**Rail-mounted lidar measurement robot**

**Who and why**
- A surveying start-up wants ground scans from a lidar that travels along a short overhead rail.
- Its first trial users are waiting: two sets within three months, then ten sets a year. Details may change between sets.

**What it does**
- A battery robot hangs from a rail on a free-standing stand, scans, and returns to charge without anyone plugging it in.
- Scanning travel at least 0.9 m, at 0.3 m/s or more.
- Runs 2.5 h at 25 W average from a 14.4 V battery; ready for the next run after 3 h on charge.

**Must fit**
- Chosen lidar: 65 x 65 mm, 0.265 kg, 9 to 27 V, four M3 threads at 48 x 36 mm, M12 plug at its side. It needs 10,000 mm² of bare metal plate, 3 mm thick, for cooling.
- It hangs dome down, 0.75 to 1.0 m above ground. Its view, all round and from 7° above the horizon to 52° below, should stay free of the robot.
- Site supply: 24 V DC on a T-coded M12 plug. Site time signal: an 8-pin A-coded M12 cable, connected during scans.

**Limits**
- Robot: 5 kg, and a 280 x 280 x 500 mm carry case.
- Complete set: 16 kg. Stand: 1.7 x 1.4 m on the ground, 1.5 m high.
- The stand must not tip under a 50 N push at rail height.

**Use and safety**
- Outdoors on level ground, 0 to 35 °C, showers, wind to 10 m/s.
- Stops at both rail ends even if its controller fails; a stop button cuts the drive.
- Battery plug and fuse reachable without tools.

**Cost**
- EUR 5,000 a set, without the lidar.

**Maker**
- A small machinery firm with machining, sheet-metal, welding and assembly benches, and the usual outside suppliers: castings, mouldings, printed parts, extrusions, gears, circuit boards, rubber and coatings.

## Design

**What the brief turns into**

I size for the full 5 kg, so 49 N hangs on the rail. Drag and a 10 m/s head wind take about 8 N, an estimate to be tested. Accelerating 5 kg at 1 m/s² takes another 5 N, so the drive must give 13 N at 0.3 m/s. The battery must hold 25 W x 2.5 h = 62.5 Wh. Ten sets a year at this price rule out moulds and dies, and three months rule out waiting for them.

**A rail that is also the track**

A hardened linear guide would run more precisely, but it needs a straight machined seat and protection from rain. A rack would stop slip, but adds a second long part to align. I run wheels directly on a 25 mm T-slot aluminium profile, 1,500 mm long. Its slots guide the wheels and hold the stops, flags and cable clips.

Between portals 935 mm apart, 49 N bends it by 49 x 935³ / (48 x 70,000 x 18,000) = 0.7 mm. A 20 mm profile would sag more than twice as far, since stiffness goes with the fourth power of size.

**A stand the robot can pass and a hand can't tip**

Posts on both sides of the rail would shadow the scan twice. Each portal is therefore a C: cross arm, hanger, a 65 mm offset bar and a 900 mm post, all on one side. The nearest bracket clears the lower box's latches by more than 20 mm.

With feet only under the portals, the robot at the far end brings the set's centre of gravity within about 0.24 m of the tipping line: 12.2 kg x 9.81 x 0.24 / 1.216 m = 24 N, which is too little. Two sills as long as the rail add 2.4 kg and carry the feet outward. The arm grows to about 0.54 m and the push to 64 N.

Without the robot, the stand is lighter. On foot bars of 1,150 mm it would weigh 9.9 kg, with its centre of gravity 0.57 m from the front feet: 9.9 x 9.81 x 0.57 / 1.216 m = 46 N, again too little. The foot bars are therefore 1,325 mm long, which adds 0.3 kg and moves the feet out by 88 mm at each end: 10.2 x 9.81 x 0.65 / 1.216 m = 53 N.

**Holding on to the rail**

Two top wheels stand 72 mm apart. Each has a 5.8 mm flange in the 6.2 mm slot and a 10 mm wide urethane tyre on the lip behind it. A single acetal roller presses from below, and an eccentric bush with 0.6 mm throw sets the pinch. That pinch resists pitch and roll; the flanges only guide.

The 8 mm stainless axles overhang their front bearings. With half the weight and as much pinch again, a tyre carries 49 N at 20.6 mm from the bearing's middle: 1.0 N m, or 20 MPa. The axle turns, so fatigue governs: even tripled for notches, that is 60 MPa against about 240 MPa for 303.

**One motor, both wheels**

On weight alone, at a friction of 0.5, one driven tyre grips with 12 N and two with 25 N. Only two meet the 13 N without relying on the pinch. On a wet rail, at half the friction, they need it. A 10 W gear motor gives 0.5 N m at 150 rpm. One toothed belt takes it from 20 teeth to 24 on both axles: 0.6 N m / 0.026 m = 23 N, at 125 rpm or 340 mm/s.

The belt would load the gearbox's own bearing from one side. A pin pressed into the motor pulley therefore carries a 696 bearing in the housing, which takes most of the pull. An idler with 6 mm of slide sets the tension from behind, with only the cover off.

The lidar's scan axis has its own motor and bearings inside the bought unit.

**Stopping without the controller**

Two inductive switches read steel flags 70 mm and 100 mm before the stop posts. They act on the motor bridge directly. The far one blocks further travel. The dock's lets through only 22 % pulses, so the robot creeps in. From 640 mm/s, full duty on a full pack, braking should take 35 mm on a dry rail and 70 mm on a wet one. The stop button breaks the motor's supply.

**Two boxes, stacked**

One box with the same room and height would be about 330 mm long, on a robot about 310 mm high. Neither fits the carry case's 280 mm sides. I stack two bought hinged boxes, 172 x 156 and 180 x 136 mm, each 90 mm high. Battery and drive electronics sit above, the computer below. The lower box hangs on the upper one's lid and swings down with it, so two latches bare the battery plug and fuse. Moulded boxes of our own would need tooling; folded ones would need seals and hinges developed.

Bolts that carry a box pass its wall in metal spacers, so the plastic isn't crushed. O-rings and bonded seals close the holes.

The lidar sits under the lower lid on a bare 160 x 112 x 3 mm aluminium plate. That leaves about 14,000 mm² beside the lidar's own footprint.

**Energy, and charging in the rain**

Four lithium cells in series and two in parallel give 14.4 V x 5.2 Ah = 75 Wh. Sprung charging contacts are cheaper but corrode outdoors and need closer alignment. I use two round coils in sealed heads that stop 6 mm apart and never touch. A 2.5 h run uses 4.3 Ah; at 1.9 A that returns in about 2.3 h, plus the taper near full charge.

**How the pieces are made**

- **Profiles** are sawn, then drilled and tapped where needed. The ends of the rail and sills are chamfered.
- **Drive housing and bearing plate** are milled from 6061, with the bearing seats of each cut in one set-up. Two dowels line them up, one of them in a slot, so that small pitch errors don't jam them.
- **Crosspiece, chassis plates, lidar plate and battery strap** are laser-cut aluminium; only the strap is bent.
- **Wheels, roller and head cups** are turned acetal, which needs no coating outdoors. Axles and the pulley pin are turned 303 stainless.
- **Motor cover, guard, head brackets and plug clamp** are nylon powder prints. They combine bosses, ducts and lugs that would otherwise be separate pieces.
- **Bought:** lidar, motor, bearings, belt, pulleys, boxes, battery, computer, coils, transmitter and connectors. Three circuit boards are our own.

**Leads**

Each unit's lead ends at a box wall in an M12 or M8 plug, so a unit comes off without opening the wiring. The motor lead leaves through a tube under the cover. The stand's two inlets have different coding, so 24 V can't reach the time-signal cable. The dock's lead hangs in a drip loop and is clipped along the stand.

**Building and servicing it**

The stand goes up first. The motor, pulleys, axles and belt are fitted to the bearing plate, and the housing slides over them. Crosspiece, wheels, roller and bars follow, then the upper box, the lower box and the lidar. The robot rolls onto the open rail end before the stops and dock close it. For belt service, the drive comes out backward on its plate once wheels and cover are off.

**Check against the brief**

- **Travel:** met, 1,013 mm between the switch points, or 923 mm at 0.3 m/s after run-up and braking at 1 m/s², against 900 mm.
- **Speed:** met by calculation on a dry rail, 340 mm/s against 300 mm/s; to be tested on a wet one.
- **Run time:** not shown at 0 °C. A 3 h charge from flat fills 95 %, or 71 Wh, against 62.5 Wh; what the cold leaves must be tested, and the pack enlarged if it falls short.
- **Recharge in 3 h:** to be tested; 2.3 h calculated before the taper.
- **Lidar fit and cooling plate:** met, M3 holes at 48 x 36 mm and 14,000 mm² of 3 mm plate against 10,000 mm².
- **Dome height:** met, 877 mm in 750 to 1,000 mm.
- **Free view:** missed towards the dock, where the 7 mm tether hangs across it and shadows 2 to 3°. The tether must leave the lidar upward and reach the stand above the view; how its slack follows the 1.18 m between the stops has to be worked out, and its drag will take some of the drive's reserve.
- **Site connectors:** met.
- **Robot mass:** 4.45 kg estimated; to be weighed.
- **Set mass:** 14.6 kg summed by part; to be weighed.
- **Carry case:** met, about 232 x 231 x 421 mm with the tether unplugged, in 280 x 280 x 500 mm.
- **Stand size:** met, 1,500 x 1,375 x 1,351 mm in 1,700 x 1,400 x 1,500 mm.
- **Tipping:** about 64 N calculated with the robot on the rail, and 53 N for the empty stand; both to be tested against 50 N. If the empty stand fails, its back sill needs ballast.
- **Rain, heat and wind:** to be tested. The boxes are IP65 as bought, but the robot as a whole has no rating.
- **End stops:** to be tested, above all on a wet rail. There the dock's 70 mm leave no reserve for braking, so its flag must start earlier, with the switches further apart so that it doesn't block the way out, or the blow on the post be worked out.
- **Stop button:** met.
- **Battery plug and fuse:** met. Removing the battery itself takes a spanner.
- **First sets in three months:** to be proven; no piece of ours waits for a mould or die.
- **Cost:** not costed; to be priced against EUR 5,000 before release. Stock profile as track, friction drive, bought boxes and printed covers serve it.

Two more weak spots stay open. Wheel slip goes unmeasured until the robot returns to the dock; the buyer must say what position error a scan allows, or the roller needs an encoder. There is no holding brake, so the rail must be level; whether the gearbox alone holds the robot in the wind has to be worked out, or a brake added.

The model below still has the hanging tether. It holds up the release, since it spoils a strip of every scan.

design.py (build123d, millimetres) builds the pieces and their assembly, and ends with product, the parts list, where each made piece names the folder of its shop programs. Its other words: bodies: what moves as one, the first standing still; joins: how the copies of a body hold; joints: a tree, each at 0 in the pose drawn; stops: copies that meet at the end of a range; couples: gears, screws, belts and cables; cables: drawn only; order: each copy with the way it comes from, and how far; show: about six seconds of the product at work; bends: pressed aside as the other moves; yearly: how many are made in a year; spec: the ratings, loads, sizes and flows of such a product; drives: what moves each axis; tools: tool points with their payload. Part 1 of 4:

FILE: design.py
"""Rail-mounted lidar measurement robot with its trial stand and charging dock."""

import math
from collections import namedtuple

from build123d import *

# x runs along the rail and y away from the latches; heights count from the rail's underside.

UP, DOWN, RIGHT, LEFT, BACK, FRONT = (0, 0, 1), (0, 0, -1), (1, 0, 0), (-1, 0, 0), (0, 1, 0), (0, -1, 0)
ON_BASE = (Align.CENTER, Align.CENTER, Align.MIN)
SIDES = (-1, 1)
EDGE_BREAK = 0.3

# Metric threads and screws
PITCH = {2.5: 0.45, 3: 0.5, 4: 0.7, 5: 0.8, 6: 1}
CLEAR = {2.5: 2.7, 3: 3.4, 4: 4.5, 5: 5.5}
SINK = {3: 6.72, 4: 8.96, 5: 11.2}  # ISO 10642 heads
CAP_HEAD = {2.5: (4.5, 2), 3: (5.5, 2.5), 4: (7, 3), 5: (8.5, 4)}  # ISO 4762: diameter, key
BUTTON_HEAD = {3: (5.7, 1.65, 2), 4: (7.6, 2.2, 2.5), 5: (9.5, 2.75, 3)}  # ISO 7380: diameter, height, key
WASHER, WIDE_WASHER = {3: (7, 3.2, 0.5), 4: (9, 4.3, 0.8)}, {3: (9, 3.2, 0.8), 4: (12, 4.3, 1)}  # ISO 7089, ISO 7093: outside, bore, thickness
SEAL, SEAL_LIP = (7.5, 4.5, 1), 0.15  # bonded seal M3: its steel ring, and how far its rubber lip stands proud
LOCKNUT = {3: (5.5, 2.4, 4), 4: (7, 3.2, 5), 5: (8, 4.7, 6.2), 6: (10, 5.2, 7)}  # ISO 10511: flats, hexagon, height

# T-slot profiles: 25 and 20 take slot 6 hammer nuts and M5 in the core, 15 takes M3 nuts and M3 in the core
Profile = namedtuple("Profile", "size slot lip room straight deep core corner")
P25 = Profile(25, 6.2, 1.6, 13, 4.6, 7.5, 4.2, 1.5)
P20 = Profile(20, 6.2, 1.6, 11, 3.4, 6.1, 4.2, 1)
P15 = Profile(15, 3.4, 1.1, 5.7, 3.6, 4.7, 2.5, 1)
CORE_TAP = {5: 18, 3: 13}  # thread depth in the core
BAR, HALF = P25.size, P25.size / 2

# Stand
RAIL_L, RAIL_END = 1500, 550
RAIL_START = RAIL_END - RAIL_L
PORTAL_X = (-667.5, 267.5)
ARM_L, HANGER_L, OFFSET_L = 200, 280, 65
POST_L, FOOT_L, FOOT_FRONT, FOOT_H = 900, 1325, -712.5, 11
SILL_Y = (FOOT_FRONT - HALF, FOOT_FRONT + FOOT_L + HALF)  # the sills carry the feet out to the rail's ends: it takes 53 N at the rail to tip the empty stand, and 64 N with the robot on it
POST_Y = -140
HANGER_Y = -ARM_L
TIE_L = PORTAL_X[1] - PORTAL_X[0] - BAR
FOOT_TOP = -HANGER_L - POST_L
RAIL_Z = HANGER_L + POST_L + BAR + FOOT_H
STOP_X, STOP_L = (-819.5, 512.5), 110
STOP_RELIEF = (34, 9)  # between the centres of its ends, width: the wheel's flange enters the post with 1.6 to spare on each side
LOCATOR, LOCATOR_TAB = (12, 1.5), (5.9, 3)  # width and thickness; its tabs' width, and how far they reach into a post's slots
DOCK_X, DOCK_L = RAIL_START + HALF, 150
CLIP_W, CLIP_T, CLIP_REACH, CLIP_HOLE = 10, 1.2, 10, 4.4  # P-clips carry the dock's lead along the stand
SCREW_WELL = 9  # lets an M5 head down to the slot's solid floor; on the hanger it shows
Bracket = namedtuple("Bracket", "leg width hole wall")
LARGE, SMALL = Bracket(28, 20, 18, 3.5), Bracket(20, 17, 13, 3.5)
WEB_HOLE = 2.5
FLAG_L, FLAG_H, FLAG_T, FLAG_Z, FLAG_PITCH = 110, 18, 4, 10, 80  # a flag covers its switch right up to the stop
# The switches trip so far before the stops. From 640 mm/s, full duty on a full pack, the robot brakes in 35 on a dry rail and 70 on a wet one.
# Past the dock's flag it can only creep; that flag ends 9 short of the other switch, which stays clear for the way out
FLAG_LEAD = (70, 100)
SOCKET_ANGLE, SOCKET_L, SOCKET_X = (40, 25, 3), 80, -200
SOCKET_PITCH, SOCKET_Z, SOCKET_SCREW, SOCKET_SCREW_PITCH = 40, 25, 14, 16

# Wheels and axles
WHEEL_X, WHEEL_D, TYRE_D, TYRE_WALL = 36, 62, 52, 4
TYRE_BORE = TYRE_D - 2 * TYRE_WALL
DRUM_D = TYRE_BORE + 0.3  # knurled; the flanges keep the tyre on it
FITTED_D = math.sqrt(DRUM_D ** 2 + TYRE_D ** 2 - TYRE_BORE ** 2)  # the tyre, stretched on
AXLE_Z = round(BAR + FITTED_D / 2 - 0.2, 1)  # it flattens by 0.2
GUIDE_PLAY, GUIDE_FLAT_D = 0.4, 55  # the slot is as extruded, within 0.15; below its lips the flange tapers by 13 degrees a side
GUIDE_W, TYRE_W, FLANGE_W, RIM_CHAMFER = P25.slot - GUIDE_PLAY, 10, 4, 0.8
WHEEL_Y = -GUIDE_W / 2
FLANGE_Y = WHEEL_Y + GUIDE_W + TYRE_W
AXLE_D, AXLE_SEAT_D, JOURNAL_D, COLLAR_D, AXLE_THREAD = 8, 7.96, 8.009, 12, 6  # the rear journal is 8 m5
WAVE_WASHER, WAVE_GAP, WHEEL_WASHER = (16, 8.4, 0.5), 0.7, (17, 6.4, 3)  # the nut draws its washer onto the axle's shoulder, and only the wave washer presses on the acetal
AXLE_TIP_Y, AXLE_SHOULDER_Y, SHOULDER_CHAMFER = -15.5, WHEEL_Y - WAVE_GAP, 0.3
AXLE_RELIEF = (4.6, 2)  # diameter, width
AXLE_CENTRE = (1.8, 60)  # the centre hole in its tip: depth, angle
KEY_W, KEY_L, KEY_Y, KEY_DEEP, KEYWAY_TO = 2, 10, 5.5, 1.2, 5  # DIN 6885
AXLE_FLAT = (0.5, 6)  # depth, width
Bearing = namedtuple("Bearing", "bore outer width ring seat")
B608, B625 = Bearing(8, 22, 7, 12.5, 21.99), Bearing(5, 16, 5, 8.5, 15.93)  # seats: M7 in aluminium, tighter in acetal
B696, B626 = Bearing(6, 15, 5, 8.9, 15.01), Bearing(6, 19, 6, 10.2, None)  # the 696 slides in an H7 seat
FLOAT_SEAT, FLOAT = 22.01, 0.4  # the rear bearings slide in H7 seats
SPACER_D, SPACER_BORE = 12, 8.1
SLINGER_D, SLINGER_GAP = 22, 0.5  # the wheel spacer's collar keeps rain from the front bearing

# Belt drive; with the wheels and the cover off, it comes out backward on the bearing plate
Pulley = namedtuple("Pulley", "teeth bore flange hub screw")
AXLE_PULLEY, MOTOR_PULLEY = Pulley(24, 8, 26, 16, 4), Pulley(20, 6, 23, 14, 3)
PULLEY_HUB_L, PULLEY_FLANGE_T, PULLEY_FACE = 7.5, 1.2, 10.3
PULLEY_L = PULLEY_HUB_L + 2 * PULLEY_FLANGE_T + PULLEY_FACE
BELT_PITCH, BELT_TEETH, BELT_W, BELT_BACK, BELT_LAND, BELT_TOOTH = 3, 88, 9, 0.8, 0.38, 1.15  # HTD 3M
IDLER_Z, IDLER_SLIDE = 52.4, 6  # the idler's slide takes up 7 mm of belt
IDLER_AF, IDLER_COLLAR, IDLER_JOURNAL, IDLER_TAP = 10, (9, 1), 5.99, 8
IDLER_GROOVE = (IDLER_SLIDE + 6, IDLER_AF + 0.1, 2)  # between the centres of its ends, width, depth
MOTOR_Z = 8.4
# A pin in the motor's pulley carries a bearing, which takes most of the belt's pull. Pulley (6 s6) and inner ring (6 k5) are pressed up to its collar on the bench
STUB_SEAT_D, STUB_JOURNAL_D, STUB_COLLAR_D = 6.02, 6.005, 8
STUB_FLOAT, STUB_ROOM = 1, (12, 1)  # in the housing, in front of the outer ring and of the inner one
MOTOR_D, MOTOR_CAN_D, MOTOR_GEARS_L, MOTOR_CAN_L, MOTOR_L, MOTOR_OFFSET = 37, 34.5, 24, 31, 70, 7
MOTOR_SHAFT, MOTOR_FLAT, MOTOR_SHAFT_L, MOTOR_BOSS, MOTOR_RING = 6, 5.5, 21, (12, 6), 31
MOTOR_HOLES = [(MOTOR_RING / 2 * math.cos(math.radians(a)), MOTOR_RING / 2 * math.sin(math.radians(a))) for a in (30, 150, 210, 330)]

# Drive housing, bearing plate and motor cover
CARRIAGE_HALF, HOUSING_TOP, HOUSING_SILL, HOUSING_Y = 62.5, 73, 32, 23
HOUSING_OUTLINE = [(CARRIAGE_HALF, HOUSING_TOP, 3), (CARRIAGE_HALF, HOUSING_SILL, 3), (44, HOUSING_SILL, 6.5), (21, -9, 4)]  # right half: x, z, radius
BELT_ROOM = [(51, 69.5, 6), (51, 35.5, 5.5), (41.5, 35.5, 2), (20, 4, 6), (8, -5.5, 6)]
HOUSING_L, HOUSING_FLOOR, HOUSING_SKIN = 33, 9, 3
HOUSING_RELIEF, RELIEF_Z = (40, 32, 6), 51  # width, height and corner of the lightened floor
SHOULDER_BORE, LEAD_IN = 18, 0.4
PLATE_Y, PLATE_T, PLATE_SEAT, MOTOR_WALL = HOUSING_Y + HOUSING_L, 8, 6, 4
FRONT_BEARING_Y = HOUSING_Y + HOUSING_FLOOR - B608.width
REAR_BEARING_Y = PLATE_Y + PLATE_SEAT - B608.width
SHIM_T = 1
HUB_Y = FRONT_BEARING_Y + B608.width + SHIM_T + PULLEY_L
SET_SCREW_Y = HUB_Y - PULLEY_HUB_L / 2
BELT_Y = HUB_Y - PULLEY_HUB_L - PULLEY_FLANGE_T - PULLEY_FACE / 2
MOTOR_Y = PLATE_Y + MOTOR_WALL
STUB_Y = HOUSING_Y + HOUSING_FLOOR - B696.width
STUB_SHOULDER, STUB_L = HUB_Y - PULLEY_L - STUB_Y, MOTOR_Y - MOTOR_SHAFT_L - STUB_Y  # its end stops the pulley on the motor's shaft
IDLER_Y = BELT_Y - B626.width  # the front of its two bearings
IDLER_SEAT_Y = PLATE_Y + IDLER_GROOVE[2]
WHEEL_SPACER_L = FRONT_BEARING_Y - FLANGE_Y - FLANGE_W
SLINGER_L = HOUSING_Y - SLINGER_GAP - FLANGE_Y - FLANGE_W
mirrored = lambda *points: [(side * x, y) for x, y in points for side in SIDES]
radial = lambda angle: Vector(math.cos(math.radians(angle)), math.sin(math.radians(angle)), 0)
AXLES = mirrored((WHEEL_X, AXLE_Z))
BLOCK_SCREWS, PLATE_SCREWS, DOWELS = mirrored((56, 59)), mirrored((17, -4.5)), mirrored((56, 40))
DOWEL_D, DOWEL_SEAT, DOWEL_L, DOWEL_DEEP, HOUSING_TAP = 3, 2.98, 12, 7, 9
DOWEL_SLOT = (1, DOWEL_D + 0.02, 5.5)  # in the plate, along the line of the dowels: between the centres of its ends, width, depth
HOUSING_SCREWS = mirrored((24, 26), (14, 12))
COVER_Y, COVER_L, COVER_WALL = PLATE_Y + PLATE_T, 20, 2.5
FOAM_T, FOAM_FITTED = 2, 1.3  # the gaskets of cover and charging heads are squeezed 35 %
COVER_BOLTS, COVER_BOSS, COVER_STOP, COVER_WELL = mirrored((26.5, 14), (20, 66.5)), 9, 7, (8, 2)
TUNNEL_W, TUNNEL_RISE, TUNNEL_L = 43, 19, 72
BLOCK_W, BLOCK_H, BLOCK_L, BLOCK_SIDE, BLOCK_PITCH = 8, 20, 15, 11, 12
CONDUIT_X, CONDUIT_Y, CONDUIT_D, CONDUIT_WALL, CONDUIT_L, BOOT_L = -54, 74, 10, 1.5, 55, 14
CONDUIT_TOP = HOUSING_SILL + COVER_WALL
BOOT_D, BOOT_Z = 14, CONDUIT_TOP - CONDUIT_L - BOOT_L / 2
BOOT_TIE, BOOT_TIE_HEAD, BOOT_TIE_TAIL, BOOT_TIE_Z = (2.5, 1), (3.6, 5, 4.7), (16, 15), 11.5  # width and thickness; head; the tail's length and lean; height on the boot
DRAIN_D = 2.5  # under the belt, the motor cover and the charging heads
BELT_DRAIN = (0, HOUSING_OUTLINE[-1][1], (HOUSING_FLOOR + HOUSING_L) / 2)

# Crosspiece, lower roller and limit switches
CROSS_T, CROSS_BOTTOM = 4, -25
CROSS_Y = HOUSING_Y - CROSS_T
UPRIGHT_X = CARRIAGE_HALF - P15.size / 2
UPRIGHT_Y = HOUSING_Y + P15.size / 2
UPRIGHT_SCREWS = mirrored((UPRIGHT_X, -18), (UPRIGHT_X, -5.5), (UPRIGHT_X, 12))
SPARE_HOLES, SPARE_D = mirrored((41, -15), (41, -4)), 4.5
BOND_BOLT = (34, -15)  # the frame's bonding point
SENSORS, SENSOR_D, SENSOR_L, SENSOR_Y = mirrored((39.5, 6)), 8, 36, 17.5  # set 1 from the flags
ROLLER_D, ROLLER_W, ROLLER_RIB, ROLLER_BOSS = 35, 18, 13, (22, 3)
ROLLER_TREAD = 30  # it bears on 7.9 of the rail's underside, right below the tyres: 25 MPa at the drive's peak
ROLLER_FLAT_D, ROLLER_TAPER = 32, 0.4  # the flange is as wide as the wheels', and tapers from this diameter on
ROLLER_Y, ROLLER_Z = WHEEL_Y - ROLLER_BOSS[1], -ROLLER_TREAD / 2
SLEEVE_D, SLEEVE_BORE, SLEEVE_L = 8, 5.1, ROLLER_W - 2 * B625.width
BUSH_AF, BUSH_SEAT, BUSH_SPIGOT, BUSH_SPIGOT_L, BUSH_THROW = 10, 8, 7.95, 3.5, 0.6
BUSH_Y = ROLLER_Y + ROLLER_W + SHIM_T
BUSH_L = CROSS_Y - BUSH_Y
GUARD_Y, GUARD_Z = HOUSING_Y + P15.size, -17  # the black tray under the housing, on the uprights' backs
GUARD_WALL, GUARD_FLOOR, GUARD_NOTCH, GUARD_SPOUT = (122, 14, 4), (94, 2.5, 17), 16, (9, 4, 11)  # the spout's diameter, length and place

# Boxes; inside a box, heights count from its top face and "out" from its wall
# Moulded stock boxes, bought with gasket, hinges and latches and drilled to order; their draft is left out
Case = namedtuple("Case", "length width top latch tab_x tab_w")
BOX_X, BOX_H, BOX_SEAM, BOX_WALL, BOX_R = 11, 90, -68, 3, 4
BOX_WASHER = (12, 3.2, 1)  # between a box and the slot of its bar
UPPER = Case(172, 156, -81, 66, 17, 42)
LOWER = Case(180, 136, UPPER.top - BOX_H - BOX_WASHER[2] - P20.size, 74, 0, 28)
RIM_OUT, RIM_BODY, RIM_LID, RIM_RIB = 6, 5.5, 5, (1.5, 0.8)
TAB_OUT, TAB_T, TAB_HOLE = 14, 2, 4
GASKET_OUT, GASKET_W, GASKET_T, GROOVE_W, GROOVE_DEEP = 1.5, 3.5, 4, 4.5, 2.5  # squeezed 37 %
GASKET_Z = BOX_SEAM - (GROOVE_DEEP + GASKET_T) / 2  # drawn unsqueezed, in the middle of its groove
HINGE_X, HINGE_OUT, HINGE_R, HINGE_W, HINGE_PIN, KNUCKLE_W = 50, 10, 3.5, 40, 3, 22
HINGE_STOP, HINGE_GUSSET, STOP_PAD, LID_OPEN = (10, 3), 13, 4, 113
LATCH_T, LATCH_R, LATCH_OUT, LATCH_PIN, LATCH_HOLE = 0.7, 0.7, 14.4, 2, 2.05
LINK_W, LINK_PINS, LINK_DEEP, LINK_WEB, PIN_DEEP = 20, 21, 8.2, (-3, 8), 5.2
LEVER_W, LEVER_WEB, LEVER_TAIL, LEVER_HOLE = 18, (-1.5, 9.5), 15.5, 3
TAIL_KINK = 25  # the tail is bent outward, for the finger
LEVER_DEEP, REST_FROM, REST_W = 6.2, 5, 2  # shut, the lever's cheeks lie on two rests
TONGUE_W, TONGUE_DROP, TONGUE_DEEP, TONGUE_SLANT = 12, 2.7, 11, 18  # the lever's nose is a hairpin spring of 170 N/mm
NOSE_R, NOSE_DROP, NOSE_PAST, NOSE_PRESS = 1.5, 6, 1.5, 0.5  # shut, it stands 1.5 past dead centre and presses with 70 N; the tail opens with 7 N
PIN_OUT = LATCH_OUT - PIN_DEEP
LEVER_PIN_Z = BOX_SEAM + RIM_BODY + NOSE_R + NOSE_DROP - NOSE_PRESS
LINK_PIN_Z = LEVER_PIN_Z - LINK_PINS
CATCH_OUT, BEAD_FROM, BEAD_H, LUG_R = 13.2, 12.3, 1, 3.5
LEVER_OPEN, LINK_OPEN = 100, 98
HOOD_X, HOOD_Z, HOOD_W, HOOD_H, HOOD_OUT, HOOD_R, HOOD_THREAD = -5, -129, 18, 22, 9, 4, 8
VENT_D, LID_VENT = 4, (26, -273)
# A bolt that carries a box passes its wall in a metal spacer; an O-ring lies round that, and a bonded seal under the bolt's head
WALL_SPACER, CORD, CORD_GROOVE, PANEL_PLAY = (6, 3.2, BOX_WALL), 1.5, (1.8, 1.2), 0.2
AERIAL_HOLE = 6.2
# Every lead between two units is plugged; the sockets go in from inside with their pigtails. M12 to IEC 61076-2-101, M8 to -104
Port = namedtuple("Port", "thread deep shell pitch face tail flange nut")
M12, M8 = Port(12, 9, 16, 1.5, 10, 9, (20, 3), (19, 3)), Port(8, 7, 10, 0.75, 8, 7, (13, 2), (12, 2.5))
STRAIGHT_PLUG_L, ELBOW_H, ELBOW_L = 26, 17, 26
MOTOR_PORT_X, LIMIT_PORT_X, ROOF_PORT_Y, RADIO_X = -32, (-8, 16), 60, 36
SWITCH_Y, SWITCH_Z, SWITCH_CUT, CHARGE_Z = -60, -109, (13, 19.4), -131
ESTOP_Z, ESTOP_HOLE, TAB_PITCH = -125, 16.2, 7
HARNESS_X, HARNESS_Z, LIDAR_PORT = -22, (-125, -234), (-48, -234)  # on the back walls
WIFI_X, WIFI_Y = -24, -35

# Bars over the upper box and spacers between the boxes
CROSS_BAR_X, CROSS_BAR_L, CROSS_BOLT_Y, FRONT_BAR_Y = (-UPRIGHT_X, 75), 152, 60, -42
CROSS_BAR_Z = UPPER.top + BOX_WASHER[2] + P15.size / 2
LONG_BAR_Z = CROSS_BAR_Z + P15.size
LONG_BAR_L = CROSS_BAR_X[1] - CROSS_BAR_X[0] + P15.size
FRONT_BAR_L = LONG_BAR_L - 2 * P15.size
UPRIGHT_L = HOUSING_SILL - LONG_BAR_Z - P15.size / 2
BAR_BOLTS = [(x, side * CROSS_BOLT_Y) for x in CROSS_BAR_X for side in SIDES]
BAR_WELL = 6  # sinks the heads of the frame's own bolts
SPACER_X, SPACER_L, LID_SCREW_Y = (-44, 75), 140, 42
SPACER_Z = LOWER.top + P20.size / 2
LID_SCREWS = [(x, side * LID_SCREW_Y) for x in SPACER_X for side in SIDES]  # the spacers hang on the upper lid
ANGLE, ANGLE_L, ANGLE_SIDE_Y, ANGLE_FOOT = (15, 20, 2), 120, 40, (8, 52)
ANGLE_BOLTS = [(x + out * (P20.size / 2 + ANGLE_FOOT[0]), side * ANGLE_FOOT[1]) for x, out in zip(SPACER_X, SIDES) for side in SIDES]

# Inside the boxes
CHASSIS_T, UPPER_CHASSIS, LOWER_CHASSIS, CHASSIS_R = 2, (160, 144), (173, 124), 6
PORT_NOTCH, WIFI_CLEAR = (-45, 46, 48), 14  # from x, to x, from y
LID_PLATE = (20, 2 * LID_SCREW_Y + 20)
STANDOFF_D, STANDOFF_L, BOARD_T, BOARD_R, BOARD_HOLE = 4.2, 8, 1.6, 3, 3.2
BATTERY, BATTERY_AT = (74, 38, 68), (15, -49)
PAD, PAD_FITTED = (60, 28, 3), 2
STRAP_T, STRAP_R, STRAP_W, STRAP_PLAY, STRAP_FOOT, STRAP_HOLE, STRAP_LIP = 1.5, 1.5, 32, 0.5, 52, 46.5, (30, 14)
STRAP_H = BATTERY[2] + PAD_FITTED
STRAP_STUDS = [(BATTERY_AT[0] + side * STRAP_HOLE, BATTERY_AT[1]) for side in SIDES]
Board = namedtuple("Board", "length width holes at")
DRIVE_BOARD = Board(100, 62, (92, 54), (15, 13))
CONVERTER_BOARD = Board(66, 52, (58, 44), (-34, 18))
CHARGER_BOARD = Board(58, 54, (50, 46), (0, 0))
COMPUTER = Board(85, 56, (58, 49), (58, -30))  # "at" is the middle of the holes
# The processor, on the computer's back, passes its heat to the chassis, and that through the wall spacers to the angles and bars outside: about 70 C at 35 C
PROCESSOR, HEAT_BLOCK, HEAT_PAD = (21, 1.2), (30, 4), 1
corners = lambda w, h, x=0, y=0: [(x + a * w / 2, y + b * h / 2) for a in SIDES for b in SIDES]
board_holes = lambda board: corners(*board.holes, *board.at)
DRIVE_PLUGS = {"battery": (22, 24), "switch": (-34, 24), "charge": (-19, 24), "stop": (-4, 24), "motor": (-26, -22), "left limit": (-8, -25), "right limit": (8, -25), "harness": (-44, -2), "aerial": (36, -16)}
CONVERTER_PLUGS = {"harness": (12, -20), "lidar": (-14, -20), "computer": (14, 20), "network": (-12, 20)}
CHARGER_PLUGS = {"coil": (0, 0), "out": (24, -8.5)}
PLUG_H = 7.5

# Charging head, sealed against rain and drained at its foot; its sizes count from the back of its bracket
HEAD_Z, HEAD_D, HEAD_R = -92.5, 88, 12
BRACKET_T, BRACKET_FEET, BRACKET_DROP, SHELF = 6, 4, 50, (70, 3, 30)
HEAD_X = BOX_X - UPPER.length / 2 - BRACKET_FEET
HEAD_BOLTS, DOCK_BOLTS = mirrored((26, -3.5), (26, -34.5)), [(0, side * 25) for side in SIDES]
FOOT_D, INSERT_HOLE = 10, (4, 8.5)  # the bracket's feet take M3 heat-set inserts in blind holes
HEAD_GASKET_W, HEAD_REBATE = 2.5, 2.7
BASE_L, BASE_WALL, BASE_ROOM, BASE_FLOOR = 17, 3, 14, 3
SPIGOT_D, SPIGOT_L, SPIGOT_BORE = 79.8, 12, 62
# The cup's screws end blind in the spigot's thicker root; the O-ring lies beyond that, between them and the coil, squeezed 20 %
ROOT_D, ROOT_L, ROOT_TAP, RING_ROOM = 82, 8, 6, 2
CUP_MOUTH = (ROOT_D + 0.2, ROOT_L + RING_ROOM)
CUP_BORE, CUP_FACE, FERRITE_T, COIL_T, COIL_PLAY, CUP_SCREW_Z = 80, 2, 3, 5, 0.5, 5
CUP_L = SPIGOT_L + FERRITE_T + COIL_T + COIL_PLAY + CUP_FACE
CUP_SCREW_ANGLES, BASE_SCREW_Y, BASE_SCREW_Z, BOARD_BOSS = (45, 135, 225, 315), 24, 4, 3
GROMMET_HOLE, HEAD_DRAIN = 6, (0, -HEAD_D / 2, 7)
LEAD_D, GLAND_AT = 4, (CHARGER_PLUGS["out"][1], 7)  # an M8 gland seals and holds each head's lead
GLAND_THREAD, GLAND_PITCH, GLAND_STEM, GLAND_AF, GLAND_H, GLAND_BORE = 8, 1.25, 6, 11, 14, 5.2
GLAND_RING_FREE, GLAND_RING = 1.2, 1  # its sealing ring's thickness, free and tightened
GLAND_HEX, GLAND_NUT, GLAND_CAP, GLAND_SEAL = 2.5, 2.5, (5, 4), (7, 6, 7)  # the cap's hexagon: from, height; the insert: diameter, from, length
CUP_SEAM, CUP_PIP = (9, 1, 0.4), 0.8  # a ring at this height, its width and depth; the centre mark that the two heads are lined up by
BLANK_Y, BLANK_ANGLE, BLANK_Z = (-16, 10), 25, 12.5  # spare fixings in the base's side and its upper corner, closed by their screws
EDGE_SCREWS, PILOT = [(-5.5, 1.4), (-20.5, 1.4)], (2.3, 9)  # likewise in the bracket's edge
TAPPING_BOSS = 6.4

# Lidar
LIDAR_PLATE, LIDAR_PLATE_R, LIDAR_PLATE_HOLES = (160, 112, 3), 6, (144, 96)
LIDAR_W, LIDAR_R, LIDAR_FINS_H, LIDAR_RING, LIDAR_DOME, LIDAR_HOLES = 65, 18, 25, (48, 10), (41, 19), (48, 36)
LIDAR_Z = LOWER.top - BOX_H - LIDAR_PLATE[2]
LIDAR_SOCKET_Z, LIDAR_SOCKET_L = 11, 22
PLUG_X, PLUG_D, PLUG_L, FERRULE_L = -36, 15, 36, 12
PLUG_Z = LIDAR_Z - LIDAR_SOCKET_Z
BRANCH = (6, -9)  # y, z of the second outlet
CLAMP_X, CLAMP_W, CLAMP_EAR, CLAMP_PITCH = -61, 10, 4, 30
LID_BOLTS = corners(*LIDAR_PLATE_HOLES) + [(CLAMP_X - BOX_X, side * CLAMP_PITCH / 2) for side in SIDES]

# Travel ends where a tyre meets a stop post; the wheel's flange runs on into the post's relief
TRAVEL = [x - side * (HALF + WHEEL_X + TYRE_D / 2) for x, side in zip(STOP_X, SIDES)]
TRIP = [end - side * lead for end, lead, side in zip(TRAVEL, FLAG_LEAD, SIDES)]
FLAG_X = [trip + x + side * FLAG_L / 2 for trip, (x, _), side in zip(TRIP, SENSORS, SIDES)]


# ---------------------------------------------------------------- shared features

def facing(origin, way, along=None):
    """A location whose z points along way."""
    return Location(Plane(origin, x_dir=along or (RIGHT if abs(way[0]) < 0.5 else UP), z_dir=way))


def tapped_hole(d, depth):
    """A blind thread, drilled three pitches deeper."""
    Hole(d / 2, depth)
    Hole((d - PITCH[d]) / 2, depth + 3 * PITCH[d])


def sunk_hole(d, depth):
    CounterSinkHole(CLEAR[d] / 2, SINK[d] / 2, depth, 90)


def sealed_hole():
    """Through a box's wall from inside, for a wall spacer; spot-faced for its O-ring."""
    CounterBoreHole((WALL_SPACER[0] + PANEL_PLAY) / 2, WALL_SPACER[0] / 2 + CORD_GROOVE[0], CORD_GROOVE[1], BOX_WALL)


def panel_hole(d):
    Hole((d + PANEL_PLAY) / 2, BOX_WALL)


def rounded_outline(points):
    """A sketch through corners given as x, y, radius."""
    with BuildSketch() as outline:
        Polygon(*[(x, y) for x, y, _ in points], align=None)
        for x, y, radius in points:
            if radius:
                fillet(outline.vertices().sort_by_distance((x, y, 0))[0], radius)
    return outline.sketch


def both_halves(half):
    return half[::-1] + [(-x, y, radius) for x, y, radius in half]


def profile_corners(p):
    """The outline of a T-slot profile: x, y, radius."""
    h, floor = p.size / 2, p.room / 2 - (p.deep - p.straight)
    flank = [(h, p.slot / 2), (h - p.lip, p.slot / 2), (h - p.lip, p.room / 2), (h - p.straight, p.room / 2), (h - p.deep, floor)]
    side = [(x, -y, 0) for x, y in flank] + [(x, y, 0) for x, y in flank[::-1]] + [(h, h, p.corner)]
    return [(c * x - s * y, s * x + c * y, radius) for c, s in ((1, 0), (0, 1), (-1, 0), (0, -1)) for x, y, radius in side]


def profile_section(p):
    outline = rounded_outline(profile_corners(p))
    with BuildSketch() as section:
        add(outline)
        Circle(p.core / 2, mode=Mode.SUBTRACT)
    return section.sketch


# A cut length of profile along z. holes: (z, side, screw, diameter of a well for its head); taps: the ends with a thread
Bar = namedtuple("Bar", "profile length holes taps")
RAIL = Bar(P25, RAIL_L, [(x - RAIL_START, RIGHT, 5, 0) for x in (DOCK_X, *STOP_X)], [])  # the key's way to the screws in its slots
FOOT_BAR = Bar(P25, FOOT_L, [(POST_Y - FOOT_FRONT, BACK, 5, 0)], [DOWN, UP])  # likewise
SILL = Bar(P25, RAIL_L, [(x - RAIL_START, BACK, 5, 0) for x in PORTAL_X], [])  # likewise
CROSS_ARM = Bar(P25, ARM_L, [(ARM_L - HALF, RIGHT, 5, SCREW_WELL)], [])
HANGER = Bar(P25, HANGER_L, [(HANGER_L - HALF, RIGHT, 5, SCREW_WELL)], [DOWN])
OFFSET_BAR = Bar(P25, OFFSET_L, [(POST_Y - HANGER_Y - HALF, RIGHT, 5, SCREW_WELL)], [DOWN])
POST = Bar(P25, POST_L, [], [DOWN])
TIE_BAR = Bar(P25, TIE_L, [], [DOWN, UP])
STOP_POST = Bar(P25, STOP_L, [], [DOWN])
DOCK_HANGER = Bar(P25, DOCK_L, [(-HEAD_Z - z, LEFT, 3, 0) for _, z in DOCK_BOLTS], [DOWN])
UPRIGHT = Bar(P15, UPRIGHT_L, [], [DOWN])
LONG_BAR = Bar(P15, LONG_BAR_L, [(x + CARRIAGE_HALF, RIGHT, 3, 0) for x in (UPRIGHT_X, *CROSS_BAR_X)], [])
CROSS_BAR = Bar(P15, CROSS_BAR_L, [*[(CROSS_BAR_L / 2 + side * CROSS_BOLT_Y, RIGHT, 3, 0) for side in SIDES], (CROSS_BAR_L / 2 + FRONT_BAR_Y, BACK, 3, 0),
                                   (CROSS_BAR_L / 2 + UPRIGHT_Y, LEFT, 3, BAR_WELL)], [])
FRONT_BAR = Bar(P15, FRONT_BAR_L, [], [DOWN, UP])
SPACER_BAR = Bar(P20, SPACER_L, [], [])


def profile_bar(bar):
    p = bar.profile
    thread = 3 if p is P15 else 5
    with BuildPart() as part:
        extrude(profile_section(p), amount=bar.length, dir=UP)
        for z, side, screw, well in bar.holes:
            with Locations(facing(Vector(side) * p.size / 2 + Vector(0, 0, z), side)):
                Hole(CLEAR[screw] / 2, p.size)
                if well:
                    Hole(well / 2, p.deep)
        for end in bar.taps:
            with Locations(facing((0, 0, bar.length * (end == UP)), end)):
                Hole(thread / 2, CORE_TAP[thread])
    return part.part


def open_ended_bar(bar):
    """A long bar whose ends lie open to the hand: their outer edges are chamfered."""
    p, plain = bar.profile, profile_bar(bar)
    with BuildPart() as part:
        Box(p.size, p.size, bar.length, align=ON_BASE)
        chamfer(part.edges().filter_by(Plane.XY), EDGE_BREAK)
        add(plain, mode=Mode.INTERSECT)
    return part.part


def ring(outer, bore, length):
    with BuildPart() as part:
        with BuildSketch():
            Circle(outer / 2)
            Circle(bore / 2, mode=Mode.SUBTRACT)
        extrude(amount=length)
    return part.part


def band(outline, width, thickness):
    """A flat gasket inside an outline."""
    with BuildPart() as part:
        with BuildSketch():
            add(outline)
            offset(amount=-width, mode=Mode.SUBTRACT)
        extrude(amount=thickness, dir=UP)
    return part.part


def angle_section(foot, leg, wall):
    with BuildSketch() as section:
        Polygon((0, 0), (foot, 0), (foot, wall), (wall, wall), (wall, leg), (0, leg), align=None)
    return section.sketch


def in_box(points):
    """Points of the robot, counted from the middle of a box."""
    return [(x - BOX_X, y) for x, y in points]


# ---------------------------------------------------------------- stand

def make_rail():
    return open_ended_bar(RAIL)


def make_cross_arm():
    return profile_bar(CROSS_ARM)


def make_hanger():
    return profile_bar(HANGER)


def make_offset_bar():
    return profile_bar(OFFSET_BAR)


def make_post():
    return profile_bar(POST)


def make_foot_bar():
    return profile_bar(FOOT_BAR)


def make_sill():
    return open_ended_bar(SILL)


def make_tie_bar():
    return profile_bar(TIE_BAR)


def make_stop_post():
    """The slot that faces the wheel is widened for its flange; the tyre meets the face beside it."""
    bar = profile_bar(STOP_POST)
    with BuildPart() as post:
        add(bar)
        with BuildSketch(Plane.YZ.offset(HALF)):
            with Locations((0, AXLE_Z - BAR)):
                SlotCenterToCenter(*STOP_RELIEF, rotation=90)
        extrude(amount=-P25.lip, mode=Mode.SUBTRACT)
    return post.part


def make_dock_hanger():
    return profile_bar(DOCK_HANGER)


FLAG_HOLES = mirrored((FLAG_PITCH / 2, HALF - FLAG_Z))


def make_limit_flag():
    with BuildPart() as flag:
        with BuildSketch():
            RectangleRounded(FLAG_L, FLAG_H, 2)
        extrude(amount=FLAG_T)
        with Locations(*[(x, y, FLAG_T) for x, y in FLAG_HOLES]):
            sunk_hole(4, FLAG_T)
    return flag.part


def make_socket_plate():
    leg, foot, wall = SOCKET_ANGLE
    with BuildPart() as plate:
        extrude(angle_section(foot, leg, wall), amount=SOCKET_L / 2, both=True)
        with Locations(*[facing((0, SOCKET_Z, side * SOCKET_PITCH / 2), LEFT) for side in SIDES]):
            Hole((M12.shell + PANEL_PLAY) / 2, wall)  # M12 couplers with an M16 shell
        with Locations(*[facing((SOCKET_SCREW, 0, side * SOCKET_SCREW_PITCH / 2), FRONT) for side in SIDES]):
            Hole(CLEAR[5] / 2, wall)
    return plate.part


# ---------------------------------------------------------------- carriage

def make_upright():
    return profile_bar(UPRIGHT)


def make_long_bar():
    return profile_bar(LONG_BAR)


def make_cross_bar():
    return profile_bar(CROSS_BAR)


def make_front_bar():
    return profile_bar(FRONT_BAR)


def make_crosspiece():
    with BuildPart() as plate:
        with BuildSketch():
            with Locations((0, (HOUSING_SILL + CROSS_BOTTOM) / 2)):
                RectangleRounded(2 * CARRIAGE_HALF, HOUSING_SILL - CROSS_BOTTOM, 2)
            with Locations(*UPRIGHT_SCREWS):
                Circle(CLEAR[3] / 2, mode=Mode.SUBTRACT)
            with Locations(*SPARE_HOLES):
                Circle(SPARE_D / 2, mode=Mode.SUBTRACT)
            with Locations(*SENSORS):
                Circle(SENSOR_D / 2, mode=Mode.SUBTRACT)  # M8 x 1
            with Locations((0, ROLLER_Z)):
                Circle(BUSH_SEAT / 2, mode=Mode.SUBTRACT)
            with Locations(BOND_BOLT):
                Circle(5 / 2, mode=Mode.SUBTRACT)
        extrude(amount=CROSS_T)
        with Locations(*[(x, y, CROSS_T) for x, y in HOUSING_SCREWS]):
            sunk_hole(4, CROSS_T)
    return plate.part


def make_lower_guard():
    """Its notch lets the roller's nut through; what drips from the housing leaves by the spout."""
    floor, (spout_d, spout_l, spout_z) = GUARD_FLOOR[1] - GUARD_WALL[1] / 2, GUARD_SPOUT
    with BuildPart() as guard:
        with BuildSketch():
            RectangleRounded(*GUARD_WALL[:2], 3)
            with Locations(*mirrored((UPRIGHT_X, 0))):
                Circle(CLEAR[3] / 2, mode=Mode.SUBTRACT)
            with Locations((0, floor)):
                Rectangle(GUARD_NOTCH, GUARD_WALL[1], align=(Align.CENTER, Align.MIN), mode=Mode.SUBTRACT)
        extrude(amount=GUARD_WALL[2])
        with Locations((0, floor)):
            Box(*GUARD_FLOOR, align=(Align.CENTER, Align.MAX, Align.MIN))
        fillet(guard.edges().filter_by(Axis.Y).group_by(Axis.Z)[-1], 4)
        with Locations(facing((0, floor, spout_z), FRONT)):
            Cylinder(spout_d / 2, GUARD_FLOOR[1] + spout_l, align=ON_BASE)
            Hole(spout_d / 2 - COVER_WALL, GUARD_FLOOR[1] + spout_l)
    return guard.part


def bearing_seat(seat, depth, through):
    """A seat with its lead-in and shoulder."""
    CounterSinkHole(seat / 2, seat / 2 + LEAD_IN, depth, 90)
    Hole(SHOULDER_BORE / 2, through)


def housing_outline():
    return rounded_outline(both_halves(HOUSING_OUTLINE))


def belt_room():
    return rounded_outline(both_halves(BELT_ROOM))


def floor_relief():
    with BuildSketch() as relief:
        with Locations((0, RELIEF_Z)):
            RectangleRounded(*HOUSING_RELIEF)
    return relief.sketch


def make_drive_housing():
    outline, room, relief = housing_outline(), belt_room(), floor_relief()
    with BuildPart() as housing:
        extrude(outline, amount=HOUSING_L, dir=UP)
        extrude(Pos(0, 0, HOUSING_FLOOR) * room, amount=HOUSING_L, dir=UP, mode=Mode.SUBTRACT)
        extrude(Pos(0, 0, HOUSING_SKIN) * relief, amount=HOUSING_FLOOR, dir=UP, mode=Mode.SUBTRACT)
        with Locations(*[(x, y, HOUSING_FLOOR) for x, y in AXLES]):
            bearing_seat(B608.seat, B608.width, HOUSING_FLOOR)
        with Locations((0, MOTOR_Z, HOUSING_FLOOR)):
            CounterBoreHole(STUB_ROOM[0] / 2, B696.seat / 2, B696.width + STUB_FLOAT, B696.width + STUB_FLOAT + STUB_ROOM[1])
        chamfer(housing.edges().filter_by(GeomType.CIRCLE).filter_by(lambda e: abs(e.radius - B696.seat / 2) < 0.01).group_by(Axis.Z)[-1], LEAD_IN)
        with Locations(facing(BELT_DRAIN, FRONT)):
            Hole(DRAIN_D / 2, 5)
        with Locations(*[(x, y, HOUSING_FLOOR) for x, y in HOUSING_SCREWS]):
            Hole(4 / 2, HOUSING_FLOOR)
        with Locations(*[(x, y, HOUSING_L) for x, y in BLOCK_SCREWS + PLATE_SCREWS]):
            tapped_hole(3, HOUSING_TAP)
        with Locations(*[(x, y, HOUSING_L) for x, y in DOWELS]):
            Hole(DOWEL_SEAT / 2, DOWEL_DEEP + 1)
    return housing.part


MOTOR_BOLTS = [(x, MOTOR_Z + MOTOR_OFFSET + y) for x, y in MOTOR_HOLES]


def motor_recess():
    with BuildSketch() as recess:
        with Locations((0, MOTOR_Z + MOTOR_OFFSET)):
            Circle((MOTOR_D + 1) / 2)
    return recess.sketch


def dowel_slot():
    with BuildSketch() as slot:
        with Locations(DOWELS[1]):
            SlotCenterToCenter(*DOWEL_SLOT[:2])
    return slot.sketch


def make_bearing_plate():
    """The motor's boss locates it; the idler's post slides in the groove and is clamped from behind."""
    outline, recess, slot = housing_outline(), motor_recess(), dowel_slot()
    with BuildPart() as plate:
        extrude(outline, amount=PLATE_T, dir=UP)
        extrude(Pos(0, 0, MOTOR_WALL) * recess, amount=PLATE_T, dir=UP, mode=Mode.SUBTRACT)
        for length, width, depth in (IDLER_GROOVE, (IDLER_SLIDE, CLEAR[4], PLATE_T)):
            with BuildSketch():
                with Locations((0, IDLER_Z)):
                    SlotCenterToCenter(length, width, rotation=90)
            extrude(amount=depth, mode=Mode.SUBTRACT)
        with Locations(*[facing((x, y, 0), DOWN) for x, y in AXLES]):
            bearing_seat(FLOAT_SEAT, PLATE_SEAT + FLOAT, PLATE_T)
        with Locations((0, MOTOR_Z)):
            Hole(MOTOR_BOSS[0] / 2, PLATE_T)
        with Locations(*BLOCK_SCREWS, *MOTOR_BOLTS):
            Hole(CLEAR[3] / 2, PLATE_T)
        with Locations(*COVER_BOLTS):
            Hole(3 / 2, PLATE_T)
        with Locations(DOWELS[0]):  # one dowel places the plate; the other, in a slot, only keeps it from turning
            Hole(DOWEL_D / 2, PLATE_T)
        extrude(slot, amount=DOWEL_SLOT[2], dir=UP, mode=Mode.SUBTRACT)
        mouths = [e for e in plate.edges().group_by(Axis.Z)[0] if any((e.center() - Vector(at)).length < DOWEL_D for at in DOWELS)]
        chamfer(mouths, EDGE_BREAK)
        with Locations(*[(x, y, PLATE_T) for x, y in PLATE_SCREWS]):
            sunk_hole(3, PLATE_T)
    return plate.part


IDLER_JOURNAL_L = 2 * B626.width - 0.2  # short of the bearings, so that its screw clamps them
IDLER_HEX_L = IDLER_SEAT_Y - IDLER_Y - 2 * B626.width - IDLER_COLLAR[1]
IDLER_L = IDLER_HEX_L + IDLER_COLLAR[1] + IDLER_JOURNAL_L


def make_idler_post():
    with BuildPart() as post:
        hexagon(IDLER_AF, 0, IDLER_HEX_L)
        Cylinder(IDLER_COLLAR[0] / 2, IDLER_HEX_L + IDLER_COLLAR[1], align=ON_BASE)
        Cylinder(IDLER_JOURNAL / 2, IDLER_L, align=ON_BASE)
        chamfer(post.edges().group_by(Axis.Z)[-1], LEAD_IN)
        with Locations(facing((0, 0, 0), DOWN)):
            tapped_hole(4, IDLER_TAP)
        with Locations((0, 0, IDLER_L)):
            tapped_hole(3, IDLER_TAP)
    return post.part


def make_pulley_pin():
    with BuildPart() as stub:
        for d, start, end in ((STUB_JOURNAL_D, 0, B696.width), (STUB_COLLAR_D, B696.width, STUB_SHOULDER), (STUB_SEAT_D, STUB_SHOULDER, STUB_L)):
            with Locations((0, 0, start)):
                Cylinder(d / 2, end - start, align=ON_BASE)
        rims = stub.edges().group_by(Axis.Z)
        chamfer(rims[0] + rims[-1], LEAD_IN)
    return stub.part


def make_cover_block():
    with BuildPart() as block:
        Box(BLOCK_W, BLOCK_H, BLOCK_L, align=ON_BASE)
        Hole(CLEAR[3] / 2, BLOCK_L)
        with Locations(*[facing((0, side * BLOCK_PITCH / 2, BLOCK_SIDE), RIGHT) for side in SIDES]):
            Hole(3 / 2, BLOCK_W)
    return block.part


def make_motor_cover():
    outline = housing_outline()
    tunnel_z = MOTOR_Z + MOTOR_OFFSET + TUNNEL_RISE / 2
    conduit = facing((-CONDUIT_X, HOUSING_SILL, CONDUIT_Y - COVER_Y), FRONT)
    with BuildPart() as cover:
        extrude(Pos(0, 0, FOAM_FITTED) * outline, amount=COVER_L - FOAM_FITTED, dir=UP)
        with BuildSketch(Plane.XY.offset(COVER_L)):
            with Locations((0, tunnel_z)):
                SlotCenterToCenter(TUNNEL_RISE, TUNNEL_W, rotation=90)
        extrude(amount=TUNNEL_L - COVER_L)
        fillet(cover.edges().group_by(Axis.Z)[-1], 3)
        with BuildSketch():
            add(outline)
            offset(amount=-COVER_WALL)
        extrude(amount=COVER_L - COVER_WALL, dir=UP, mode=Mode.SUBTRACT)
        with BuildSketch():
            with Locations((0, tunnel_z)):
                SlotCenterToCenter(TUNNEL_RISE, TUNNEL_W - 2 * COVER_WALL, rotation=90)
        extrude(amount=TUNNEL_L - COVER_WALL, mode=Mode.SUBTRACT)
        with Locations(*COVER_BOLTS):  # the bosses stop on the plate when the gasket is squeezed
            Cylinder(COVER_STOP / 2, FOAM_FITTED, align=ON_BASE)
            with Locations((0, 0, FOAM_FITTED)):
                Cylinder(COVER_BOSS / 2, COVER_L - FOAM_FITTED, align=ON_BASE)
            with Locations((0, 0, COVER_L)):
                CounterBoreHole(CLEAR[3] / 2, COVER_WELL[0] / 2, COVER_WELL[1], COVER_L)
        with Locations(conduit):  # the conduit's socket
            Cylinder(CONDUIT_D / 2 + 2, 8, align=ON_BASE)
            with Locations((0, 0, -COVER_WALL)):
                Cylinder(CONDUIT_D / 2 + 0.15, 12, align=ON_BASE, mode=Mode.SUBTRACT)
        with Locations(*[facing((side * CARRIAGE_HALF, BLOCK_SCREWS[0][1] + k * BLOCK_PITCH / 2, BLOCK_SIDE), (side, 0, 0)) for side in SIDES for k in SIDES]):
            Hole(CLEAR[3] / 2, COVER_WALL)
        with Locations(facing((0, HOUSING_OUTLINE[-1][1], COVER_L / 2), FRONT)):
            Hole(DRAIN_D / 2, COVER_WALL)
    return cover.part


def make_cover_gasket():
    return band(housing_outline(), COVER_WALL, FOAM_T)


def make_conduit():
    return ring(CONDUIT_D, CONDUIT_D - 2 * CONDUIT_WALL, CONDUIT_L)


def make_wheel():
    """The front flange runs in the rail's top slot; the drum carries the tyre."""
    with BuildPart() as wheel:
        with BuildSketch(Plane.XZ):
            Polygon((0, 0), (GUIDE_FLAT_D / 2, 0), (WHEEL_D / 2, RIM_CHAMFER), (WHEEL_D / 2, GUIDE_W - RIM_CHAMFER), (GUIDE_FLAT_D / 2, GUIDE_W), (0, GUIDE_W), align=None)
        revolve(axis=Axis.Z)
        Cylinder(DRUM_D / 2, GUIDE_W + TYRE_W, align=ON_BASE)
        chamfer(wheel.edges().group_by(Axis.Z)[-1], RIM_CHAMFER)
        with Locations(facing((0, 0, GUIDE_W + TYRE_W), UP)):
            CounterSinkHole(AXLE_D / 2, AXLE_D / 2 + LEAD_IN, GUIDE_W + TYRE_W, 90)
        Box(KEYWAY_TO, KEY_W, GUIDE_W + TYRE_W, align=(Align.MIN, Align.CENTER, Align.MIN), mode=Mode.SUBTRACT)
    return wheel.part


def make_wheel_flange():
    with BuildPart() as flange:
        Cylinder(WHEEL_D / 2, FLANGE_W, align=ON_BASE)
        chamfer(flange.edges().filter_by(GeomType.CIRCLE), RIM_CHAMFER)
        with Locations((0, 0, FLANGE_W)):
            CounterSinkHole(AXLE_D / 2, AXLE_D / 2 + LEAD_IN, FLANGE_W, 90)
    return flange.part


def make_tyre():
    return ring(TYRE_D, TYRE_BORE, TYRE_W)

def make_wheel_spacer():
    with BuildPart() as spacer:
        Cylinder(SLINGER_D / 2, SLINGER_L, align=ON_BASE)
        Cylinder(SPACER_D / 2, WHEEL_SPACER_L, align=ON_BASE)
        Hole(SPACER_BORE / 2, WHEEL_SPACER_L)
    return spacer.part


# The axle's outline from its threaded tip: diameter, distance behind the rail's middle
AXLE_END_Y = REAR_BEARING_Y + B608.width
AXLE_FRONT = [(AXLE_THREAD - 1.6, AXLE_TIP_Y), (AXLE_THREAD, AXLE_TIP_Y + 0.8), (AXLE_THREAD, AXLE_SHOULDER_Y), (AXLE_SEAT_D - 2 * SHOULDER_CHAMFER, AXLE_SHOULDER_Y),
              (AXLE_SEAT_D, AXLE_SHOULDER_Y + SHOULDER_CHAMFER), (AXLE_SEAT_D, FRONT_BEARING_Y - 2), (AXLE_D, FRONT_BEARING_Y - 1), (AXLE_D, HUB_Y), (COLLAR_D, HUB_Y)]
AXLE_REAR = [(COLLAR_D, REAR_BEARING_Y), (JOURNAL_D, REAR_BEARING_Y), (JOURNAL_D, AXLE_END_Y - LEAD_IN), (JOURNAL_D - 2 * LEAD_IN, AXLE_END_Y)]


def make_axle():
    deep, angle = AXLE_CENTRE
    with BuildPart() as axle:
        with BuildSketch(Plane.XZ):
            Polygon((0, AXLE_TIP_Y + deep), (deep * math.tan(math.radians(angle / 2)), AXLE_TIP_Y), *[(d / 2, z) for d, z in AXLE_FRONT + AXLE_REAR], (0, AXLE_END_Y), align=None)
            with Locations((AXLE_RELIEF[0] / 2, AXLE_SHOULDER_Y)):
                Rectangle(AXLE_THREAD, AXLE_RELIEF[1], align=(Align.MIN, Align.MAX), mode=Mode.SUBTRACT)
        revolve(axis=Axis.Z)
        with BuildSketch(Plane.YZ.offset(AXLE_D / 2 - KEY_DEEP)):
            with Locations((0, KEY_Y)):
                SlotOverall(KEY_L, KEY_W, rotation=90)
        extrude(amount=KEY_W, mode=Mode.SUBTRACT)
        with Locations((AXLE_D - AXLE_FLAT[0], 0, SET_SCREW_Y)):  # flat for the pulley's set screw
            Box(AXLE_D, AXLE_D, AXLE_FLAT[1], mode=Mode.SUBTRACT)
    return axle.part


# The roller's outline from its front face to the flange's rim, and on from there: diameter, length
TREAD_FROM = ROLLER_BOSS[1] + GUIDE_W
ROLLER_FRONT = [(ROLLER_BOSS[0] - 2 * LEAD_IN, 0), (ROLLER_BOSS[0], LEAD_IN), ROLLER_BOSS, (ROLLER_FLAT_D, ROLLER_BOSS[1]), (ROLLER_D, ROLLER_BOSS[1] + ROLLER_TAPER)]
ROLLER_REAR = [(ROLLER_D, TREAD_FROM - ROLLER_TAPER), (ROLLER_FLAT_D, TREAD_FROM), (ROLLER_TREAD, TREAD_FROM), (ROLLER_TREAD, ROLLER_W - RIM_CHAMFER), (ROLLER_TREAD - 2 * RIM_CHAMFER, ROLLER_W)]


def make_roller():
    """The eccentric pinches the rail between this flat tread and the tyres, which holds pitch and roll; the flange only guides. Two 625 seats."""
    with BuildPart() as roller:
        with BuildSketch(Plane.XZ):
            Polygon((ROLLER_RIB / 2, 0), *[(d / 2, z) for d, z in ROLLER_FRONT + ROLLER_REAR], (ROLLER_RIB / 2, ROLLER_W), align=None)
        revolve(axis=Axis.Z)
        with Locations(facing((0, 0, 0), DOWN), facing((0, 0, ROLLER_W), UP)):
            CounterSinkHole(B625.seat / 2, B625.seat / 2 + LEAD_IN, B625.width, 90)
    return roller.part


def make_roller_sleeve():
    return ring(SLEEVE_D, SLEEVE_BORE, SLEEVE_L)


def make_eccentric_bush():
    with BuildPart() as bush:
        with BuildSketch():
            RegularPolygon(BUSH_AF / 2, 6, major_radius=False)
        extrude(amount=BUSH_L)
        Cylinder(BUSH_SPIGOT / 2, BUSH_L + BUSH_SPIGOT_L, align=ON_BASE)
        chamfer(bush.edges().group_by(Axis.Z)[-1], LEAD_IN)
        with Locations((BUSH_THROW, 0)):
            Hole(SLEEVE_BORE / 2, BUSH_L + BUSH_SPIGOT_L)
    return bush.part


# ---------------------------------------------------------------- boxes

def wall_plane(case, x, side):
    """Sketches on it count outward from the front (-1) or back (1) wall, and up from the box's top."""
    return Plane((x, side * case.width / 2, 0), x_dir=(0, side, 0), z_dir=(side, 0, 0))


def box_outline(case, out):
    with BuildSketch() as outline:
        RectangleRounded(case.length + 2 * out, case.width + 2 * out, BOX_R + out)
    return outline.sketch


def rim_outline(case):
    """With a rib beside each corner, at the front and on the ends."""
    plain, (x, y), (width, proud) = box_outline(case, RIM_OUT), (case.length / 2, case.width / 2), RIM_RIB
    with BuildSketch() as outline:
        add(plain)
        with Locations(*mirrored((x - BOX_R, -y - RIM_OUT))):
            Rectangle(width, 2 * proud)
        with Locations(*mirrored((x + RIM_OUT, y - BOX_R))):
            Rectangle(2 * proud, width)
    return outline.sketch


def padlock_tab(case):
    with BuildSketch() as tab:
        with Locations((case.tab_x, -case.width / 2 - (TAB_OUT + RIM_OUT - 1) / 2)):
            Trapezoid(case.tab_w, TAB_OUT - RIM_OUT + 1, 55, rotation=180)
        fillet(tab.vertices().group_by(Axis.Y)[0], 4)
        with Locations((case.tab_x, -case.width / 2 - (TAB_OUT + RIM_OUT) / 2 + 0.5)):
            Circle(TAB_HOLE / 2, mode=Mode.SUBTRACT)
    return tab.sketch


def box_body(case):
    rim_top = BOX_SEAM + RIM_BODY
    outer, rim, room, tab = box_outline(case, 0), rim_outline(case), box_outline(case, -BOX_WALL), padlock_tab(case)
    with BuildPart() as body:
        extrude(outer, amount=-BOX_SEAM, dir=DOWN)
        fillet(body.edges().group_by(Axis.Z)[-1], 1)
        extrude(Pos(0, 0, BOX_SEAM) * rim, amount=RIM_BODY, dir=UP)
        extrude(Pos(0, 0, BOX_SEAM) * tab, amount=TAB_T, dir=UP)
        extrude(Pos(0, 0, -BOX_WALL) * room, amount=BOX_H, dir=DOWN, mode=Mode.SUBTRACT)
        for side in SIDES:
            with BuildSketch(wall_plane(case, side * case.latch, -1)):  # the catch, with a bead that keeps the lever's nose
                Polygon((0, BOX_SEAM), (CATCH_OUT, BOX_SEAM), (CATCH_OUT, rim_top + BEAD_H), (BEAD_FROM, rim_top + BEAD_H), (BEAD_FROM - BEAD_H, rim_top), (0, rim_top), align=None)
            extrude(amount=LEVER_W / 2, both=True)
            with BuildSketch(*[wall_plane(case, side * case.latch + k * (LINK_W / 2 + 3), -1) for k in SIDES]):  # guard ribs
                Polygon((0, rim_top), (RIM_OUT, rim_top), (RIM_OUT, rim_top + 10), (0, rim_top + 14), align=None)
            extrude(amount=1, both=True)
            with BuildSketch(*[wall_plane(case, side * case.latch + k * (LEVER_W - REST_W) / 2, -1) for k in SIDES]):  # the shut lever's rests
                with Locations((0, LEVER_PIN_Z + REST_FROM)):
                    Rectangle(LATCH_OUT - LEVER_DEEP, LEVER_WEB[1] - REST_FROM, align=(Align.MIN, Align.MIN))
            extrude(amount=REST_W / 2, both=True)
            cheek = (HINGE_W - KNUCKLE_W) / 2 - 0.3
            with BuildSketch(*[wall_plane(case, side * HINGE_X + k * (HINGE_W - cheek) / 2, 1) for k in SIDES]):  # hinge cheeks
                with Locations((HINGE_OUT, BOX_SEAM)):
                    Circle(HINGE_R)
                Polygon((0, BOX_SEAM), (HINGE_OUT, BOX_SEAM), (HINGE_OUT + 1, BOX_SEAM + HINGE_R - 0.5), (RIM_OUT, rim_top), (0, rim_top), align=None)
                with Locations((HINGE_OUT, BOX_SEAM)):
                    Circle(HINGE_PIN / 2, mode=Mode.SUBTRACT)
            extrude(amount=cheek / 2, both=True)
            with BuildSketch(wall_plane(case, side * HINGE_X, 1)):  # the open lid's tail lies flat on this pad
                tip = Vector(RIM_OUT, rim_top) + radial(LID_OPEN) * STOP_PAD
                Polygon((0, rim_top), (RIM_OUT, rim_top), (tip.X, tip.Y), (0, tip.Y + STOP_PAD), align=None)
            extrude(amount=KNUCKLE_W / 2, both=True)
    return body.part


def box_lid(case):
    rim_foot = BOX_SEAM - RIM_LID
    outer, rim, room, tab = box_outline(case, 0), rim_outline(case), box_outline(case, -BOX_WALL), padlock_tab(case)
    groove = box_outline(case, GASKET_OUT + GROOVE_W / 2) - box_outline(case, GASKET_OUT - GROOVE_W / 2)
    with BuildPart() as lid:
        extrude(Pos(0, 0, BOX_SEAM) * outer, amount=BOX_H + BOX_SEAM, dir=DOWN)
        fillet(lid.edges().group_by(Axis.Z)[0], 1)
        extrude(Pos(0, 0, BOX_SEAM) * rim, amount=RIM_LID, dir=DOWN)
        extrude(Pos(0, 0, BOX_SEAM) * tab, amount=TAB_T, dir=DOWN)
        extrude(Pos(0, 0, BOX_WALL - BOX_H) * room, amount=BOX_H, dir=UP, mode=Mode.SUBTRACT)
        extrude(Pos(0, 0, BOX_SEAM) * groove, amount=GROOVE_DEEP, dir=DOWN, mode=Mode.SUBTRACT)
        for side in SIDES:
            with BuildSketch(wall_plane(case, side * case.latch, -1)):  # the lug that carries the latch's link
                with Locations((PIN_OUT, LINK_PIN_Z)):
                    Circle(LUG_R)
                Polygon((0, LINK_PIN_Z - LUG_R), (PIN_OUT, LINK_PIN_Z - LUG_R), (PIN_OUT, rim_foot), (RIM_OUT, rim_foot + 2), (0, rim_foot + 2), align=None)
                with Locations((PIN_OUT, LINK_PIN_Z)):
                    Circle(LATCH_PIN / 2 + 0.05, mode=Mode.SUBTRACT)
            extrude(amount=LEVER_W / 2, both=True)
            with BuildSketch(wall_plane(case, side * HINGE_X, 1)):  # hinge knuckle on a gusset, with a tail that stops the open lid
                with Locations((HINGE_OUT, BOX_SEAM)):
                    Circle(HINGE_R)
                    Rectangle(*HINGE_STOP, align=(Align.MIN, Align.CENTER))
                Polygon((RIM_OUT - 1, BOX_SEAM), (RIM_OUT - 1, rim_foot), (0, rim_foot), (0, rim_foot - HINGE_GUSSET), (HINGE_OUT + HINGE_STOP[0], BOX_SEAM - HINGE_STOP[1] / 2), (HINGE_OUT, BOX_SEAM), align=None)
                with Locations((HINGE_OUT, BOX_SEAM)):
                    Circle(HINGE_PIN / 2 + 0.1, mode=Mode.SUBTRACT)
            extrude(amount=KNUCKLE_W / 2, both=True)
    return lid.part


def on_wall(case, way, across, z):
    """A place on a box's wall, from the robot's x or y and height."""
    x, y = (way[0] * case.length / 2, across) if way[0] else (across - BOX_X, way[1] * case.width / 2)
    return facing((x, y, z - case.top), way, UP)


def inside(at):
    """The same place, seen from the wall's inner face."""
    return at * facing((0, 0, -BOX_WALL), DOWN)


def on_roof(points):
    return [Pos(x, y) for x, y in in_box(points)]
